**Wide candle lantern: product brief**

**What and why**
A metal candle lantern with glass sides and a carrying handle, for people who want a row of real candles by the hearth. It stands on the floor or on a hearth shelf and is looked at mostly from its long sides.

**Volume**
- 1,000 a year.

**Size and mass**
- At most 460 mm long, 200 mm deep, and 550 mm high with the handle raised.
- At most 4 kg without candles.

**Candles and light**
- Holds three pillar candles, each up to 75 mm across and 75 mm high, 1 kg in all.
- Candles stand at least 110 mm above the ground, to show over a hearth kerb.
- Each long side gives an unbroken view of at least 320 x 125 mm.
- All three burn steadily with the door shut. Draughts from above must not blow them out.
- Dripped wax and embers stay inside.

**Handling**
- A 75 mm candle passes through the doorway in the hand. The door opens at least 100 degrees.
- One finger works the catch, with under 10 N. It stays where it is put, and a 20 N tug on the shut door neither opens nor bends anything.
- Carried by one hand with candles aboard, unlit and cooled. A snatch doubles the weight; nothing may take a permanent set.
- At least 55 mm of hand room under the handle.

**Surroundings**
- Indoors, from 5 °C. Metal above the flames reaches about 100 °C.
- Stone hearths are uneven: at least 15 mm clear under the body between its feet, and it stays upright on a 10 degree slope.

**Upkeep**
- Any broken pane can be replaced without cutting or welding metal. Glaziers cut to ±1 mm.

---

**Three flames behind one unbroken window**

I start with the candles. Three of 75 mm in a row take 225 mm. A body 388 mm long leaves 352 mm of flat floor between the end flanges, so about 32 mm beside and between them. A depth of 158 mm leaves 37 mm from a centred candle to the glass. The floor goes at 129 mm, above the kerb, and the body's lower edge at 18 mm.

Where does the door go? On a long side it would carry a 0.31 kg pane and sweep some 370 mm over the hearth. On an end it is 151 mm wide, and both long windows are single fixed panes. The price is reach: the farthest candle stands about 300 mm inside the doorway and has to be lit first, with a long match. I take the end door.

For the body, one sheet wrapped round all four sides is the obvious choice. Its blank would be 1,092 x 310 mm, and the windows and doorway would throw away 41% of it. The brake would also have to close a ring. Instead I use four angle posts with straight strips behind them: skirts below, sills at the floor, rails under the roof. The posts, 16 mm a face, run down past the skirts to become the feet. They are 1.2 mm steel because the hinges and the bolt's keeper are tacked to them. The strips, floor, roof and chimney are 0.6 mm. All the sheet is DC01, which folds and welds easily. Skirts and rails lap the posts by 8 mm, enough for a spot weld.

The floor has no holes, and the sills stand 13 mm above it to hold wax and embers.

**Air in low, out under a cap**

With a closed floor, air must come in elsewhere. The door's lower rim stops 3 mm short of the posts, and the sill's face lies 1.2 mm further in: a slot of 4.2 x 126 mm, or 530 mm². I estimate that three candles need about 500 mm²; the gaps round the panes add some. The hipped roof gathers the gas into a chimney with nine 10 mm holes in each long side, 1,414 mm² in all, so the outlet does not throttle the inlet. A cap with a 9 mm rim covers the top against downdraughts.

All four roof faces slope at 53 degrees, so every rail flange has the same fold. The roof is two identical halves, each a long face and an end face folded at one hip. A single blank would again close a ring on the brake.

**A handle hung from thin sheet**

The lantern weighs about 3.4 kg: 2.6 kg of steel and 0.85 kg of glass. With 1 kg of candles, snatched at 2 g, that is 4.4 x 9.81 x 2 = 86 N; I design for 90 N.

The handle is a wire bail. If the lugs gave its legs no sideways hold, the bar would see 45 N x 138.6 mm = 6,240 N·mm. In 4 mm wire (6.28 mm³) that is 990 MPa, an upper bound. Hard-drawn spring wire takes a set from about 1,100 MPa. Wire good for 355 MPa would have to be 5.6 mm thick on the same sum. Spring wire wants an inside bend of 1.5 diameters, so the bends are 8 mm on the centre line.

Lugs welded to the cap's top would peel at its thin sheet. Mine pass through slots in the cap and are spot welded to the chimney's end walls. From there the load runs through the chimney's foot, tacked to the roof, into the rails and posts.

**Glass that can be changed**

Panes are 2 mm float glass. Each fixed pane stands on its sill between two ears, behind a short retaining strip, and soft steel tabs are folded over its top edge. The seat is 2 mm larger than the pane each way. That covers the cutting tolerance, and heat growth is small: 373 mm x 9e-6 x 95 K = 0.3 mm. The long panes are 167 mm high and the doorway only 144 mm, but leaning at 38 degrees they need about 133 x 104 mm and pass through the 126 x 144 mm opening. The end pane goes in before them, through a long window that is still open. Tabs can be prised up to change any pane.

**A door that fits any body**

The door is a 1.2 mm tray with a window, and its rim closes on the post faces. Two bought loose-pin butt hinges lie across its joint with the rear post; pulling the pins frees the door.

A plain drop bolt would have to be held up while the door is shut. I use a 2 mm wire bolt whose upper leg is bent 5 degrees further than it sits, so it rubs in its guide and stays put. A loop in its middle is lift, door pull and both stops. It lifts 16 mm and enters its keeper by 8 mm. The keeper is a sleeve, open toward the door, with 1.2 mm between wire and leg on either side. The bolt's lean in its guide can take 0.6 mm of that; the rest is for doors and bodies that are not matched.

**Making a thousand**

At this volume, laser cutting and a press brake suit all the sheet parts but one, with hems where hands reach: under the skirts and above and below the doorway. Only the glass tabs, 12,000 a year, justify a die. The bail and bolt come off a wire bender and the guides are sawn tube. Hinges and glass are bought.

Skirts are welded to the floor, then sills and retaining strips, posts, rails and tabs. Lugs are threaded on the bail, passed through the cap and welded to the chimney, which joins the roof halves; that unit goes on the body. Hinge leaves and keeper are tacked last, in jigs. Body and door are painted with heat-resistant stoving paint, then glazed: the end pane first, then the long ones. The door is hung and its pins dropped in.

**Against the brief**

- Length: met, 412 mm of 460 over the bolt's loop. Depth: met, 170 mm of 200 over the eaves and 174 mm with the loop swung forward. Height: met, 500 mm of 550.
- Mass: met, 3.4 kg of 4.
- Candles: met; three fit, 129 mm up where 110 is asked.
- View: met, 356 x 144 mm on each long side, against 320 x 125.
- Steady burning and draughts: to be tested. The air slot is only 6% over my estimate; if the flames starve, the door's lower rim must be cut back further.
- Wax and embers: to be tested. The sills hold drips, but the floor's corners are not sealed, and a whole melted candle might find them. If they leak, they must be closed with weld or heat-resistant sealant before release.
- Doorway and swing: met, 126 x 144 mm for a 75 mm candle, and 195 degrees against 100. Forced further, the door's rim bends.
- Catch force: to be tested; I expect about 4 N, under the 10 N allowed. The same rub has to hold the bolt up, which weighs only 0.03 N.
- Tug: met. With 20 N at the bolt's tip, 10.5 mm below its guide, the wire sees 210 / 0.785 = 267 MPa against 355; the keeper sees about 40 MPa.
- Snatch load: the wire holds on paper, but the whole path is to be tested. The roof's top corner is thin and relies on the chimney's tacked foot. I will put 6 kg in the first sample and lift it by the handle, 92 N with its own weight.
- Hand room: met, 65 mm above the cap, against 55.
- Ground clearance: met, 18 mm against 15.
- Slope: met. The centre of mass is about 210 mm up over a half-depth of 79 mm, so it tips at 20 degrees, or about 17 with the door folded back; the brief asks for 10.
- Glass: met, though the end pane is changed through a long window, whose own pane comes out first, and a pane cut 1 mm small has 3 mm of room and may rattle.

Three trade-offs stay. The bail rests on the roof and gets as hot as it does, so the lantern is carried cold. Paint may craze where the tabs are folded. It will also wear off the bolt inside its guides.

design.py (build123d, millimetres) builds the pieces and their assembly, and ends with product, the parts list, where each made piece names the folder of its shop programs. Its other words: bodies: what moves as one, the first standing still; joins: how the copies of a body hold; joints: a tree, each at 0 in the pose drawn; after: joints that move first; holds_by: the pair that keeps a setting, or hand, or load; stops: copies that meet at the end of a range; order: each copy with the way it comes from, and how far; show: about six seconds of the product at work; slack: loose by nature, but captive; carries: the load of its use; yearly: how many are made in a year; spec: the ratings, loads, sizes and flows of such a product; turn: leaves its place by turning.

FILE: design.py
"""Wide candle lantern: a welded body of folded sheet steel, four panes, an end door with a sliding bolt, and a wire bail."""
from math import acos, asin, atan2, cos, degrees, hypot, radians, sin, sqrt

from build123d import *


# Sheet stock and inside bend radii
T, R = 0.61, 0.8                            # skirts, floor, sills, strips, rails, roof, chimney and cap
POST_T, POST_R = 1.21, 1.3                  # posts, lugs, door and keeper
SOFT_T, SOFT_R = 0.46, 0.5                  # glass tabs
WIRE_CHAMFER = 0.4                          # on cut wire ends
CORNER_GAP, MITRE_GAP = 0.5, 0.3            # between the rims of a tray, and the flanges of the sills

# Body
LENGTH = 388                                # over the posts
DEPTH = 158
POST_FACE = 16
CORNERS = [(-1, -1), (1, -1), (1, 1), (-1, 1)]
SKIRT_Z, FLOOR_Z, SILL_Z, RAIL_Z = 18, 129, 142, 286
LAP = 8                                     # of skirts and top rails inside a post
SILL_LAP = 13                               # the sills run on into the corners and wall the floor in
HEM, HEM_H = 6, 1.5 * T                     # under the skirts and on both rails of the doorway: its leg, and the height of its turn
FLOOR_RIM, SILL_FLANGE, RAIL_FLANGE = 12, 17, 9
WALL_X, WALL_Y = LENGTH / 2 - POST_T, DEPTH / 2 - POST_T
LONG_WALL, END_WALL = (size - 2 * (POST_FACE - LAP) for size in (LENGTH, DEPTH))
LONG_SILL, END_SILL = (size - 2 * (POST_FACE - SILL_LAP) for size in (LENGTH, DEPTH))

# Roof, chimney and cap
EAVE_Z, OVERHANG, ROOF_RISE, SLOPE = 303, 5.5, 83, 53
ROOF_L, ROOF_D = LENGTH + 2 * OVERHANG, DEPTH + 2 * OVERHANG
SIN, COS = sin(radians(SLOPE)), cos(radians(SLOPE))
POST_H = EAVE_Z + OVERHANG * SIN / COS      # up to the roof's underside
CHIMNEY_L, CHIMNEY_FOOT = 276, 5
CHIMNEY_D = CHIMNEY_L - (LENGTH - DEPTH)    # all four roof faces slope alike
CHIMNEY_FLANGE, FLUE_R = 11, 3              # the flange that carries the cap, and its corners
VENTS, VENT_D, VENT_PITCH, VENT_Z = 9, 10, 31, 407
CAP_L, CAP_RIM, CAP_Z = 286, 9, 430
CAP_D = CAP_L - (LENGTH - DEPTH)

# Handle
HANDLE_D, HANDLE_RISE, HANDLE_END = 4, 63, 21
HANDLE_R = 8                                # the tightest bend that spring wire takes
HANDLE_TOP, HANDLE_BOTTOM = 297, 294.5      # spans, on the wire's centre
PIVOT_Z = CAP_Z + 4.5
LUG_X = CHIMNEY_L / 2                       # on the chimney's ends, a little inboard, so that the bail's straight ends carry
LUG_W, LUG_HOLE, LUG_PLAY = 15, 6.5, 0.25   # the play is in the cap's slot
LUG_TAIL = CAP_RIM + 12                     # leaves room for the electrode under the cap's rim

# Glazing
GLASS, ARRIS, GLASS_ROOM = 2, 0.5, 2        # the room is what a seat is larger than its pane, which is cut to +-1
PANE_Z, PANE_Y = FLOOR_Z + T, T + SOFT_T    # a pane stands on its sill and lies on the feet of its tabs
END_PANE, LONG_PANE, PANE_H = 143, 373, 167
EAR_L, EAR_Z, EAR_RELIEF = 4, 5, 1          # ears at a sill's ends keep its pane off the next one
STRIP_L, STRIP_H = 104, 10
STRIP_FOOT, STRIP_GAP = 13, 0.4             # room for a 13 mm electrode, and beside the pane
TAB_W, TAB_FOOT, TAB_FINGER = 10, 13, 6     # the foot takes that electrode, and ends flush with the top rail's edge
LONG_TABS, END_TABS = (-140, 0, 140), (-25, 25)
GLAZING_TILT = 38                           # a pane leans so far on its way in

# Door: flush with the back, and short of the front by the room for the bolt
DOOR_H, DOOR_RIM, DOOR_Z = 157, 9, 214.5
DOOR_W, DOOR_FRAME, DOOR_PANE_INSET = 151, 16, 3.5
DOOR_FRONT = DEPTH / 2 - DOOR_W
DOOR_PANE_W, DOOR_PANE_H = (size - 2 * DOOR_PANE_INSET for size in (DOOR_W, DOOR_H))
AIR_SLOT = 3                                # the lower rim stops so far short of the posts: air comes in here, over the sill

# Two stock loose-pin butt hinges, 25 x 20, lie flat across the joint of door and rear post
HINGE_L, LEAF_W, LEAF_T, HINGE_PITCH = 25, 10, 1, 96
PIN_D, PIN_HEAD_D, PIN_HEAD_H = 2.5, 4, 1
KNUCKLE_L, KNUCKLE_R, CURL, KNUCKLE_PLAY = 12, 1.35, 290, 0.3
LEAF_NOTCH = 2.7                            # from the pin to the leaf's shoulder
HINGE_X, HINGE_Y = LENGTH / 2 + DOOR_RIM - LEAF_W, DEPTH / 2 + LEAF_T + KNUCKLE_R
HINGE_ZS = (DOOR_Z - HINGE_PITCH / 2, DOOR_Z + HINGE_PITCH / 2)

# Bolt, on the door's front edge
BOLT_D = 2
LOOP_Z, LOOP_R, LOOP_FLARE, NECK, NECK_R = 217, 3.2, 15, 2.4, 2.4
BOLT_UP, BOLT_LIFT, BOLT_BITE = 45, 16, 8
BOLT_SPRING = 5                             # degrees that the upper leg is bent further than it sits: it slides at about 4 N
GUIDE_D, LONG_GUIDE, SHORT_GUIDE, KEEPER_L = 5, 47, 22, 48
GUIDE_WALL, KEEPER_R, KEEPER_LEG = 1.2, 2.2, 2.5
KEEPER_GAP = 2.5                            # under the short guide, for the door's sag
BOLT_X, BOLT_Y = LENGTH / 2 + POST_T + KEEPER_R, DOOR_FRONT - GUIDE_D / 2
KEEPER_Y = -DEPTH / 2 + POST_T + KEEPER_R   # flush with the post's front
NECK_Z = NECK / 2 + NECK_R                  # from the loop's middle to where the legs run straight
BOLT_LEAN = degrees(atan2((GUIDE_D - BOLT_D) / 2 - GUIDE_WALL, BOLT_UP - NECK_Z - WIRE_CHAMFER))      # the upper leg's tip bears on its guide
LOOP_SIDE = ((LOOP_R + NECK_R) * cos(radians(LOOP_FLARE)) - NECK_Z) / sin(radians(LOOP_FLARE))
NECK_SEAT = NECK_Z - sqrt((NECK_R - BOLT_D / 2) ** 2 - (NECK_R - GUIDE_D / 2 + GUIDE_WALL) ** 2)
KEEPER_TOP = LOOP_Z - NECK_SEAT - SHORT_GUIDE - KEEPER_GAP
BOLT_DOWN = LOOP_Z - KEEPER_TOP + BOLT_BITE

ON_BASE, ON_TOP = (Align.CENTER, Align.CENTER, Align.MIN), (Align.CENTER, Align.CENTER, Align.MAX)


def roof_z(y, above):
    """Height at y of a plane that lies so far above the underside of the roof's long face."""
    return EAVE_Z + ((ROOF_D / 2 - y) * SIN + above) / COS


def folded(middle, length, t=T, r=R, plane=Plane.YZ):
    """A strip folded to a section, given by the corners of its middle line."""
    with BuildPart() as strip:
        with BuildSketch(plane):
            with BuildLine():
                FilletPolyline(middle, radius=r + t / 2)
            trace(line_width=t)
        extrude(amount=length / 2, both=True)
    return strip.part


def hem(length):
    """The turn and the leg of a hem along a wall's lower edge, at z = 0."""
    with BuildPart() as edge:
        with BuildSketch(Plane.YZ):
            with BuildLine():
                turn = JernArc((T / 2, HEM_H), (0, -1), T, 180)
                Line(turn @ 1, (2.5 * T, HEM))
            trace(line_width=T)
        extrude(amount=length / 2, both=True)
    return edge.part


def tray(length, width, rim, t=T, r=R):
    """A plate, its top at z = 0, with four rims folded down and relieved corners."""
    with BuildPart() as box:
        Box(length, width, rim, align=ON_TOP)
        fillet(box.edges().group_by(Axis.Z)[-1], r + t)
        with BuildPart(mode=Mode.SUBTRACT) as hollow:
            with Locations((0, 0, -t)):
                Box(length - 2 * t, width - 2 * t, rim, align=ON_TOP)
            fillet(hollow.edges().group_by(Axis.Z)[-1], r)
        with GridLocations(length - r - t, width - r - t, 2, 2):
            Box(r + t, r + t, r + t, align=ON_TOP, mode=Mode.SUBTRACT)
        with GridLocations(length - t, width - 2 * t - CORNER_GAP, 2, 2):
            Box(t, CORNER_GAP, rim, align=ON_TOP, mode=Mode.SUBTRACT)
    return box.part


def make_post():
    heel = POST_T / 2
    return folded([(POST_FACE, heel), (heel, heel), (heel, POST_FACE)], POST_H, POST_T, POST_R, Plane.XY)


def make_skirt(length):
    with BuildPart() as skirt:
        with Locations((0, T / 2, HEM_H)):
            Box(length, T, FLOOR_Z - SKIRT_Z - HEM_H, align=ON_BASE)
        add(hem(length))
    return skirt.part


def make_floor():
    """Unpierced, so that wax and embers stay inside the sills."""
    return tray(2 * (WALL_X - T), 2 * (WALL_Y - T), FLOOR_RIM)


def mitred_angle(length, height):
    mitre = SILL_FLANGE - (POST_FACE - SILL_LAP - POST_T) + MITRE_GAP
    with BuildPart() as angle:
        add(folded([(T / 2, height), (T / 2, T / 2), (SILL_FLANGE, T / 2)], length))
        chamfer(angle.edges().filter_by(Axis.Z).group_by(Axis.Y)[-1], mitre)
    return angle.part


def make_sill(length, pane):
    """The upper part of each end is folded in as an ear, and the pane stands between the two."""
    height, x = SILL_Z - FLOOR_Z, (pane + GLASS_ROOM + T) / 2
    root = x - T / 2 - R - EAR_RELIEF
    ears = folded([(-x, EAR_L), (-x, T / 2), (x, T / 2), (x, EAR_L)], height - EAR_Z, plane=Plane.XY.offset((height + EAR_Z) / 2))
    with BuildPart() as sill:
        add(mitred_angle(length, height))
        with Locations((0, 0, EAR_Z - EAR_RELIEF)), GridLocations(length / 2 + root, 0, 2, 1):
            Box(length / 2 - root, 2 * T, height, align=ON_BASE, mode=Mode.SUBTRACT)
        add(ears)
    return sill.part


def make_door_sill():
    """Hemmed, for the wrist that reaches over it."""
    height = SILL_Z - FLOOR_Z
    with BuildPart() as sill:
        add(mitred_angle(END_SILL, height - HEM_H))
        add(Pos(0, 0, height) * Rot(0, 180, 0) * hem(END_SILL))
    return sill.part


def make_top_rail(length, edge=0):
    fold = roof_z(WALL_Y - T / 2, -T / 2) - RAIL_Z
    return folded([(T / 2, edge), (T / 2, fold), (T / 2 + RAIL_FLANGE * COS, fold + RAIL_FLANGE * SIN)], length)


def make_door_rail():
    """The top rail over the doorway, hemmed like the sill under it."""
    with BuildPart() as rail:
        add(make_top_rail(END_WALL, HEM_H))
        add(hem(END_WALL))
    return rail.part


def make_roof_half():
    """One long face and one end face, folded at the hip between them."""
    with BuildPart() as underside:
        with BuildSketch():
            Rectangle(ROOF_L, ROOF_D)
        extrude(amount=ROOF_RISE, taper=90 - SLOPE)
        fillet(underside.edges().group_by(Axis.Z)[1].sort_by_distance((ROOF_L, -ROOF_D, 0))[0], R)
    with BuildPart() as roof:
        thicken([face for face in underside.faces() if face.normal_at().dot(Vector(1, -1, 0)) > 0.5], T)
    return roof.part


def make_chimney():
    """A collar with a flange on top for the cap, and feet that lap the roof."""
    top = CAP_Z - T
    fold = roof_z((CHIMNEY_D - T) / 2, 1.5 * T) - top
    walls = ((0, CHIMNEY_D, CHIMNEY_L), (90, CHIMNEY_L, CHIMNEY_D - 2 * (T + CORNER_GAP)))
    with BuildPart() as chimney:
        add(tray(CHIMNEY_L, CHIMNEY_D, -fold - 2 * R))
        for angle, across, length in walls:
            y = (across - T) / 2
            foot = folded([(y, fold + 2 * R), (y, fold), (y + CHIMNEY_FOOT * COS, fold - CHIMNEY_FOOT * SIN)], length)
            with PolarLocations(0, 2, angle):
                add(foot)
        with BuildSketch():
            RectangleRounded(CHIMNEY_L - 2 * CHIMNEY_FLANGE, CHIMNEY_D - 2 * CHIMNEY_FLANGE, FLUE_R)
        extrude(amount=-T, mode=Mode.SUBTRACT)
        with BuildSketch(Plane.XZ):
            with Locations((0, VENT_Z - top)), GridLocations(VENT_PITCH, 0, VENTS, 1):
                Circle(VENT_D / 2)
        extrude(amount=CHIMNEY_D, both=True, mode=Mode.SUBTRACT)
    return chimney.part


def make_cap():
    with BuildPart() as cap:
        add(tray(CAP_L, CAP_D, CAP_RIM))
        with GridLocations(2 * LUG_X + POST_T, 0, 2, 1):
            Box(POST_T + LUG_PLAY, LUG_W + LUG_PLAY, T, align=ON_TOP, mode=Mode.SUBTRACT)
    return cap.part


def make_lug():
    """Its tail goes down through the cap and laps the chimney."""
    with BuildPart() as lug:
        with BuildSketch():
            Rectangle(LUG_W, PIVOT_Z - CAP_Z + LUG_TAIL, align=(Align.CENTER, Align.MAX))
            Circle(LUG_W / 2)
            Circle(LUG_HOLE / 2, mode=Mode.SUBTRACT)
        extrude(amount=POST_T)
    return lug.part


def make_handle():
    side = [(HANDLE_BOTTOM / 2 - HANDLE_END, 0), (HANDLE_BOTTOM / 2, 0), (HANDLE_TOP / 2, HANDLE_RISE)]
    with BuildPart() as handle:
        with BuildLine(Plane.XZ) as path:
            FilletPolyline(side + [(-x, z) for x, z in reversed(side)], radius=HANDLE_R)
        with BuildSketch(Plane.YZ.offset(side[0][0])):
            Circle(HANDLE_D / 2)
        sweep(path=path.wire())
        chamfer([end.edge() for end in handle.faces().filter_by(GeomType.PLANE)], WIRE_CHAMFER)
    return handle.part


def make_pane(width, height):
    with BuildPart() as pane:
        Box(width, GLASS, height, align=(Align.CENTER, Align.MIN, Align.MIN))
        chamfer(pane.edges().filter_by(Axis.Y, reverse=True), ARRIS)
    return pane.part


def make_retaining_strip():
    return folded([(STRIP_FOOT, T / 2), (T / 2, T / 2), (T / 2, STRIP_H)], STRIP_L)


def make_glass_tab(shut=True):
    """Its foot lies under the pane; its finger stands straight out until the pane is in, and is then pressed down on the glass."""
    heel, bend = SOFT_T / 2, SOFT_R + SOFT_T / 2
    across = SOFT_T + GLASS + heel
    finger = [(across, heel), (across, -TAB_FINGER)]
    straight = [(across + heel + TAB_FINGER - bend * (2 - radians(90)), heel)]
    return folded([(heel, SOFT_T - TAB_FOOT), (heel, heel)] + (finger if shut else straight), TAB_W, SOFT_T, SOFT_R)


def make_door():
    with BuildPart() as door:
        add(tray(DOOR_W, DOOR_H, DOOR_RIM, POST_T, POST_R))
        with BuildSketch():
            RectangleRounded(DOOR_W - 2 * DOOR_FRAME, DOOR_H - 2 * DOOR_FRAME, POST_R)
        extrude(amount=-POST_T, mode=Mode.SUBTRACT)
        with Locations((0, (POST_T - DOOR_H) / 2, -DOOR_RIM)):
            Box(DOOR_W, POST_T, AIR_SLOT, align=ON_BASE, mode=Mode.SUBTRACT)
    return door.part


def hinge_leaf(notch_zs, notch_l):
    """A flat leaf that curls round the z axis, and is notched for the other leaf's knuckles."""
    middle = KNUCKLE_R + LEAF_T / 2
    with BuildPart() as leaf:
        with BuildSketch():
            with BuildLine():
                plate = Line((LEAF_W, middle), (0, middle))
                JernArc(plate @ 1, plate % 1, middle, CURL)
            trace(line_width=LEAF_T)
        extrude(amount=HINGE_L / 2, both=True)
        with Locations([(0, 0, z) for z in notch_zs]):
            Box(2 * LEAF_NOTCH, 2 * LEAF_NOTCH, notch_l, mode=Mode.SUBTRACT)
    return leaf.part


def make_door_leaf():
    return hinge_leaf([0], KNUCKLE_L + 2 * KNUCKLE_PLAY)


def make_post_leaf():
    return hinge_leaf([-HINGE_L / 2, HINGE_L / 2], HINGE_L - KNUCKLE_L)


def make_hinge_pin():
    with BuildPart() as pin:
        Cylinder(PIN_D / 2, HINGE_L)
        with Locations((0, 0, HINGE_L / 2)):
            Cylinder(PIN_HEAD_D / 2, PIN_HEAD_H, align=ON_BASE)
    return pin.part


def make_bolt():
    """Its upper leg is a spring that rubs in the long guide, so that it stays shut or lifted."""
    with BuildPart() as bolt:
        with BuildLine(Plane.XZ) as path:
            leg = Line((0, -BOLT_DOWN), (0, -NECK_Z))
            neck = JernArc(leg @ 1, leg % 1, NECK_R, -90 - LOOP_FLARE)
            side = PolarLine(neck @ 1, LOOP_SIDE, direction=neck % 1)
            loop = JernArc(side @ 1, side % 1, LOOP_R, 180 + 2 * LOOP_FLARE)
            side = PolarLine(loop @ 1, LOOP_SIDE, direction=loop % 1)
            neck = JernArc(side @ 1, side % 1, NECK_R, -90 - LOOP_FLARE - BOLT_LEAN)
            PolarLine(neck @ 1, BOLT_UP - NECK_Z, direction=neck % 1)
        with BuildSketch(Plane.XY.offset(-BOLT_DOWN)):
            Circle(BOLT_D / 2)
        sweep(path=path.wire())
        chamfer([end.edge() for end in bolt.faces().filter_by(GeomType.PLANE)], WIRE_CHAMFER)
    return bolt.part


def make_guide(length):
    with BuildPart() as guide:
        with BuildSketch():
            Circle(GUIDE_D / 2)
            Circle(GUIDE_D / 2 - GUIDE_WALL, mode=Mode.SUBTRACT)
        extrude(amount=length)
    return guide.part


def make_keeper():
    """A sleeve that is open toward the door's rim; one leg lies flat on the post, and the other holds the bolt."""
    middle = KEEPER_R + POST_T / 2
    with BuildPart() as keeper:
        with BuildSketch():
            with BuildLine():
                seat = Line((-middle, KEEPER_LEG), (-middle, 0))
                turn = JernArc(seat @ 1, seat % 1, middle, 180)
                Line(turn @ 1, (middle, KEEPER_LEG))
            trace(line_width=POST_T)
        extrude(amount=KEEPER_L)
    return keeper.part


if __name__ == "__main__":
    # Each wall's place has x along the wall and y inward from its outer face.
    front, back = (Rot(0, 0, angle) * Pos(0, -WALL_Y, 0) for angle in (0, 180))
    left, right = (Rot(0, 0, angle) * Pos(0, -WALL_X, 0) for angle in (-90, 90))
    door = Rot(0, 0, 90) * Pos(DOOR_FRONT + DOOR_W / 2, -LENGTH / 2 - DOOR_RIM, DOOR_Z)
    corners = [Pos(x * LENGTH / 2, y * DEPTH / 2, POST_H / 2) * Rot(0, 0, 90 * k) for k, (x, y) in enumerate(CORNERS)]
    tabs = [wall * Pos(x, T, RAIL_Z + TAB_FOOT - SOFT_T) for wall, xs in ((front, LONG_TABS), (back, LONG_TABS), (left, END_TABS)) for x in xs]
    tabs += [door * Rot(0, 90 * k, 0) * Pos(0, POST_T, (size + GLASS_ROOM) / 2) for k, size in enumerate([DOOR_PANE_H, DOOR_PANE_W] * 2)]
    hinges = [Pos(HINGE_X, HINGE_Y, z) for z in HINGE_ZS]

    assembly = Compound(children=[
        Pos(0, 0, FLOOR_Z) * make_floor(),  # Floor-1
        *[corner * make_post() for corner in corners],  # Post
        *[wall * Pos(0, 0, SKIRT_Z) * make_skirt(LONG_WALL) for wall in (front, back)],  # Long skirt
        *[wall * Pos(0, 0, SKIRT_Z) * make_skirt(END_WALL) for wall in (left, right)],  # End skirt
        *[wall * Pos(0, 0, FLOOR_Z) * make_sill(LONG_SILL, LONG_PANE) for wall in (front, back)],  # Long sill
        left * Pos(0, 0, FLOOR_Z) * make_sill(END_SILL, END_PANE),  # End sill-1
        right * Pos(0, 0, FLOOR_Z) * make_door_sill(),  # Door sill-1
        *[wall * Pos(0, 0, RAIL_Z) * make_top_rail(LONG_WALL) for wall in (front, back)],  # Long top rail
        left * Pos(0, 0, RAIL_Z) * make_top_rail(END_WALL),  # End top rail-1
        right * Pos(0, 0, RAIL_Z) * make_door_rail(),  # Door rail-1
        *[Pos(0, 0, EAVE_Z) * Rot(0, 0, angle) * make_roof_half() for angle in (0, 180)],  # Roof half
        Pos(0, 0, CAP_Z - T) * make_chimney(),  # Chimney-1
        Pos(0, 0, CAP_Z) * make_cap(),  # Cap-1
        *[Rot(0, 0, angle) * Pos(0, -LUG_X, PIVOT_Z) * Rot(90, 0, 0) * make_lug() for angle in (-90, 90)],  # Lug
        Pos(0, 0, PIVOT_Z) * make_handle(),  # Handle-1
        *[wall * Pos(0, PANE_Y, PANE_Z) * make_pane(LONG_PANE, PANE_H) for wall in (front, back)],  # Long pane
        left * Pos(0, PANE_Y, PANE_Z) * make_pane(END_PANE, PANE_H),  # End pane-1
        *[wall * Pos(0, PANE_Y + GLASS + STRIP_GAP, PANE_Z) * make_retaining_strip() for wall in (front, back, left)],  # Retaining strip
        *[place * make_glass_tab() for place in tabs],  # Glass tab
        door * Rot(90, 0, 0) * make_door(),  # Door-1
        door * Pos(0, POST_T + SOFT_T, -(DOOR_PANE_H + GLASS_ROOM) / 2) * make_pane(DOOR_PANE_W, DOOR_PANE_H),  # Door pane-1
        *[hinge * Rot(180, 0, 0) * make_door_leaf() for hinge in hinges],  # Door leaf
        *[hinge * Rot(0, 0, 180) * make_post_leaf() for hinge in hinges],  # Post leaf
        *[hinge * make_hinge_pin() for hinge in hinges],  # Hinge pin
        Pos(BOLT_X, BOLT_Y, LOOP_Z) * make_bolt(),  # Bolt-1
        Pos(BOLT_X, BOLT_Y, LOOP_Z + NECK_SEAT + BOLT_LIFT) * make_guide(LONG_GUIDE),  # Long guide-1
        Pos(BOLT_X, BOLT_Y, LOOP_Z - NECK_SEAT - SHORT_GUIDE) * make_guide(SHORT_GUIDE),  # Short guide-1
        Pos(BOLT_X, KEEPER_Y, KEEPER_TOP - KEEPER_L) * make_keeper(),  # Keeper-1
    ])

HANDLE_SWING = SLOPE + degrees(acos((roof_z(0, T + HANDLE_D / 2) - PIVOT_Z) * COS / HANDLE_RISE))       # until it lies on the roof
DOOR_SWING = 180 + 2 * degrees(atan2(KNUCKLE_R, LEAF_W))        # until the hinges are folded shut against the post
PAINT = "#5f4f3c paint"


def swivel_to(x, y, side):
    """How far the bolt swivels until its loop meets a folded corner whose centre lies at x, y."""
    x, y = x - BOLT_X, y - BOLT_Y
    return degrees(atan2(y, x) - side * asin((POST_R + POST_T + BOLT_D / 2) / hypot(x, y)))


def copies(name, *numbers):
    return [f"{name}-{n}" for n in numbers]


def made(name, material="steel DC01", **words):
    return {name: {"folder": name.lower().replace(" ", "_"), "material": material, "finish": PAINT, **words}}


def glass(name, width, height):
    return {name: {"bought": f"float glass {width} x {height} x {GLASS}, edges arrissed", "material": "glass", "finish": "clear",
                   "grams": round(width * height * GLASS * 0.0025)}}


def hinge_part(name):
    return {name: {"bought": f"loose-pin butt hinge {HINGE_L} x {2 * LEAF_W} x {LEAF_T}, bright steel, undrilled", "material": "steel DC01", "finish": PAINT}}


def welds(piece, others):
    return [[other, piece, "weld"] for other in others]


def lean_in(pane, inward, way_out):
    """A pane comes in leaning, and sinks behind its strip as it is swung upright."""
    x, y = inward
    pivot_y, pivot_z = 37.5, PANE_Z + 5.5       # inward from the wall, and half way up the strip
    across, down = 17, 4.5                      # to the middle of the opening
    return {"put": [pane], "turn": {"at": [x * (pivot_y - WALL_X), y * (pivot_y - WALL_Y), pivot_z], "axis": [-y, x, 0], "angle": GLAZING_TILT},
            "path": [[across * x, across * y, -down], way_out]}


# The front, back, left and right walls: skirt, sill, top rail, and the posts that carry them
WALLS = [("Long skirt-1", "Long sill-1", "Long top rail-1", (1, 2)), ("Long skirt-2", "Long sill-2", "Long top rail-2", (3, 4)),
         ("End skirt-1", "End sill-1", "End top rail-1", (4, 1)), ("End skirt-2", "Door sill-1", "Door rail-1", (2, 3))]

SKIRTS, SILLS, RAILS, _ = zip(*WALLS)
RAIL_TABS = dict(zip(RAILS, [copies("Glass tab", 1, 2, 3), copies("Glass tab", 4, 5, 6), copies("Glass tab", 7, 8)]))
DOOR_TABS = copies("Glass tab", 9, 10, 11, 12)
HEEL = POST_R + POST_T
BOLT_SWIVEL = [swivel_to(LENGTH / 2 - HEEL, HEEL - DEPTH / 2, -1), swivel_to(LENGTH / 2 + DOOR_RIM - HEEL, DOOR_FRONT + HEEL, 1)]     # post to door
GUIDES = ["Long guide-1", "Short guide-1"]
UP, DOWN, FRONT, BACK, LEFT, RIGHT = [0, 0, 1], [0, 0, -1], [0, -1, 0], [0, 1, 0], [-1, 0, 0], [1, 0, 0]

product = {
    "name": "Wide candle lantern",
    "yearly": 1000,
    "pieces": {
        **made("Floor"), **made("Post"), **made("Long skirt"), **made("End skirt"), **made("Long sill"), **made("End sill"),
        **made("Door sill"), **made("Long top rail"), **made("End top rail"), **made("Door rail"), **made("Roof half"), **made("Chimney"),
        **made("Cap"), **made("Lug"), **made("Door"), **made("Keeper"), **made("Retaining strip"), **made("Glass tab", set=True),
        **made("Handle", "spring steel"),               # hard-drawn wire, EN 10270-1 SM, used as drawn
        **made("Bolt", "structural steel S355"),
        **made("Long guide", "mild steel S235"), **made("Short guide", "mild steel S235"),
        **hinge_part("Door leaf"), **hinge_part("Post leaf"), **hinge_part("Hinge pin"),
        **glass("Long pane", LONG_PANE, PANE_H), **glass("End pane", END_PANE, PANE_H), **glass("Door pane", DOOR_PANE_W, DOOR_PANE_H)},
    "bodies": {
        "body": ["Floor-1"],
        "door": ["Door-1", "Door pane-1", *DOOR_TABS, *GUIDES, *copies("Door leaf", 1, 2), *copies("Hinge pin", 1, 2)],
        "bolt": ["Bolt-1"],
        "handle": ["Handle-1"]},
    "joins": [
        # Spot welds, in laps
        *welds("Floor-1", SKIRTS + SILLS),
        *[join for skirt, _, rail, posts in WALLS for post in posts for join in welds(f"Post-{post}", [skirt, rail])],
        *[[f"Retaining strip-{k}", sill, "weld"] for k, sill in enumerate(SILLS[:3], 1)],
        *[join for rail, held in RAIL_TABS.items() for join in welds(rail, held)], *welds("Door-1", DOOR_TABS),
        *welds("Roof half-1", ["Long top rail-1", "Door rail-1"]), *welds("Roof half-2", ["Long top rail-2", "End top rail-1"]),
        *welds("Chimney-1", ["Cap-1", "Lug-1", "Lug-2"]),
        # TIG tacks
        *[[sill, f"Post-{post}", "weld"] for _, sill, _, posts in WALLS for post in posts],
        *welds("Roof half-1", ["Roof half-2"]), *welds("Chimney-1", copies("Roof half", 1, 2)),
        *welds("Roof half-1", copies("Post", 1, 2, 3)), *welds("Roof half-2", copies("Post", 3, 4, 1)),
        *welds("Door-1", GUIDES + copies("Door leaf", 1, 2)), *welds("Post-3", copies("Post leaf", 1, 2)), *welds("Post-2", ["Keeper-1"]),
        # Each fixed pane stands on its sill by its weight, with room to the ears and under the tabs that keep it in
        *[[pane, sill, "rests"] for pane, sill in zip(["Long pane-1", "Long pane-2", "End pane-1"], SILLS)]],
    "joints": [
        {"name": "door", "type": "hinge", "on": "body", "moves": "door", "at": [HINGE_X, HINGE_Y, DOOR_Z], "axis": UP,
         "range": [0, DOOR_SWING], "after": {"bolt.slide": BOLT_LIFT}, "holds_by": "hand"},
        {"name": "bolt", "type": "turn-slide", "on": "door", "moves": "bolt", "at": [BOLT_X, BOLT_Y, LOOP_Z], "axis": UP,
         "range": {"slide": [0, BOLT_LIFT], "turn": BOLT_SWIVEL},       # with the door open it swivels further, round to the door's rim
         "holds_by": ["Bolt-1", "Long guide-1"]},
        {"name": "handle", "type": "hinge", "on": "body", "moves": "handle", "at": [0, 0, PIVOT_Z], "axis": RIGHT,
         "range": [-HANDLE_SWING, HANDLE_SWING], "slack": True, "holds_by": "posed"}],      # it lies or hangs in its lugs, not on their axis
    "stops": [
        {"joint": "door", "at": 0, "between": ["Door-1", "Post-2"]},
        {"joint": "door", "at": DOOR_SWING, "between": ["Door leaf-1", "Post leaf-1"]},
        {"joint": "bolt.slide", "at": 0, "between": ["Bolt-1", "Short guide-1"]},
        {"joint": "bolt.slide", "at": BOLT_LIFT, "between": ["Bolt-1", "Long guide-1"]},
        {"joint": "handle", "at": HANDLE_SWING, "between": ["Handle-1", "Roof half-1"]},
        {"joint": "handle", "at": -HANDLE_SWING, "between": ["Handle-1", "Roof half-2"]}],
    "order": [
        {"put": ["Floor-1"]},
        *[{"put": [skirt], "from": way, "travel": 30} for skirt, way in zip(SKIRTS, (FRONT, BACK, LEFT, RIGHT))],
        *[{"put": [sill], "from": UP, "travel": 30} for sill in SILLS],
        {"put": copies("Retaining strip", 1, 2, 3), "from": UP, "travel": 30},
        *[{"put": [f"Post-{n}"], "from": [x, y, 0], "travel": 40} for n, (x, y) in enumerate(CORNERS, 1)],
        *[{"put": [rail], "from": UP, "travel": 50} for rail in RAILS],
        *[{"put": held, "path": [[10 * v for v in way], [0, 0, 50]]} for held, way in zip(RAIL_TABS.values(), (BACK, FRONT, RIGHT))],
        {"group": "bail", "steps": [
            {"put": ["Handle-1"]},
            {"put": ["Lug-1"], "path": [[30, 0, 0], [0, 30, 0]]},
            {"put": ["Lug-2"], "path": [[-30, 0, 0], [0, 30, 0]]}]},
        {"group": "top", "steps": [
            {"put": ["Chimney-1"]},
            {"put": ["Cap-1"], "from": UP, "travel": 30},
            {"put": ["@bail"], "from": UP, "travel": 30}]},
        {"group": "roof", "steps": [
            {"put": ["Roof half-1"]},
            {"put": ["Roof half-2"], "from": [-1, 1, 0], "travel": 250},
            {"put": ["@top"], "from": UP, "travel": 30}]},
        {"put": ["@roof"], "from": UP, "travel": 40},
        # Hinge leaves and keeper are tacked in jigs, after all other welds, so that any door fits any body.
        {"put": copies("Post leaf", 1, 2), "from": BACK, "travel": 30},
        {"put": ["Keeper-1"], "from": RIGHT, "travel": 30},
        # The body is painted here. The tabs are folded over each pane once it stands.
        lean_in("End pane-1", (1, 0), [0, -200, 0]),
        lean_in("Long pane-2", (0, -1), [420, 0, 0]),
        lean_in("Long pane-1", (0, 1), [420, 0, 0]),
        {"group": "latch", "steps": [
            {"put": ["Bolt-1"]},
            {"put": ["Long guide-1"], "from": UP, "travel": 40},
            {"put": ["Short guide-1"], "from": DOWN, "travel": 40}]},
        {"group": "door", "steps": [
            {"put": ["Door-1"]},
            {"put": DOOR_TABS, "from": LEFT, "travel": 20},
            {"put": copies("Door leaf", 1, 2), "from": BACK, "travel": 20},
            {"put": ["@latch"], "from": FRONT, "travel": 20},
            {"put": ["Door pane-1"], "from": LEFT, "travel": 20}]},     # after the door is painted
        # The door is hung by slipping its bolt into the keeper's open side, swinging the knuckles together and dropping the pins in.
        {"put": ["@door"], "turn": {"at": [BOLT_X, BOLT_Y, LOOP_Z], "axis": DOWN, "angle": 5}, "path": [[0, 6, 0], [60, 0, 0]]},
        {"put": copies("Hinge pin", 1, 2), "path": [[0, 0, HINGE_L + 1], [0, 30, 0]]}],
    "show": [
        {"move": {"handle": -HANDLE_SWING}, "seconds": 1},
        {"move": {"bolt.slide": BOLT_LIFT}, "seconds": 0.6},
        {"move": {"door": 110}, "seconds": 1.6},
        {"move": {"door": 0}, "seconds": 1.4},
        {"move": {"bolt.slide": 0}, "seconds": 0.4},
        {"move": {"handle": 0}, "seconds": 1}],
    "carries": [{"on": ["Floor-1"], "newtons": 10}],        # three pillar candles
    "spec": {"size": [None, 170, 500], "celsius": [5, 100],       # from a cold room to the roof over lit candles
             "loads": [{"on": "Handle-1", "newtons": 90, "way": UP, "at": [0, 0, PIVOT_Z + HANDLE_RISE]}],       # the lantern with its candles, snatched up at 2 g
             "flows": [{"of": "air", "in": [WALL_X + (POST_T + AIR_SLOT) / 2, 0, DOOR_Z - (DOOR_H - POST_T) / 2], "out": [0, (T - CHIMNEY_D) / 2, VENT_Z], "bore": 8}]},
}
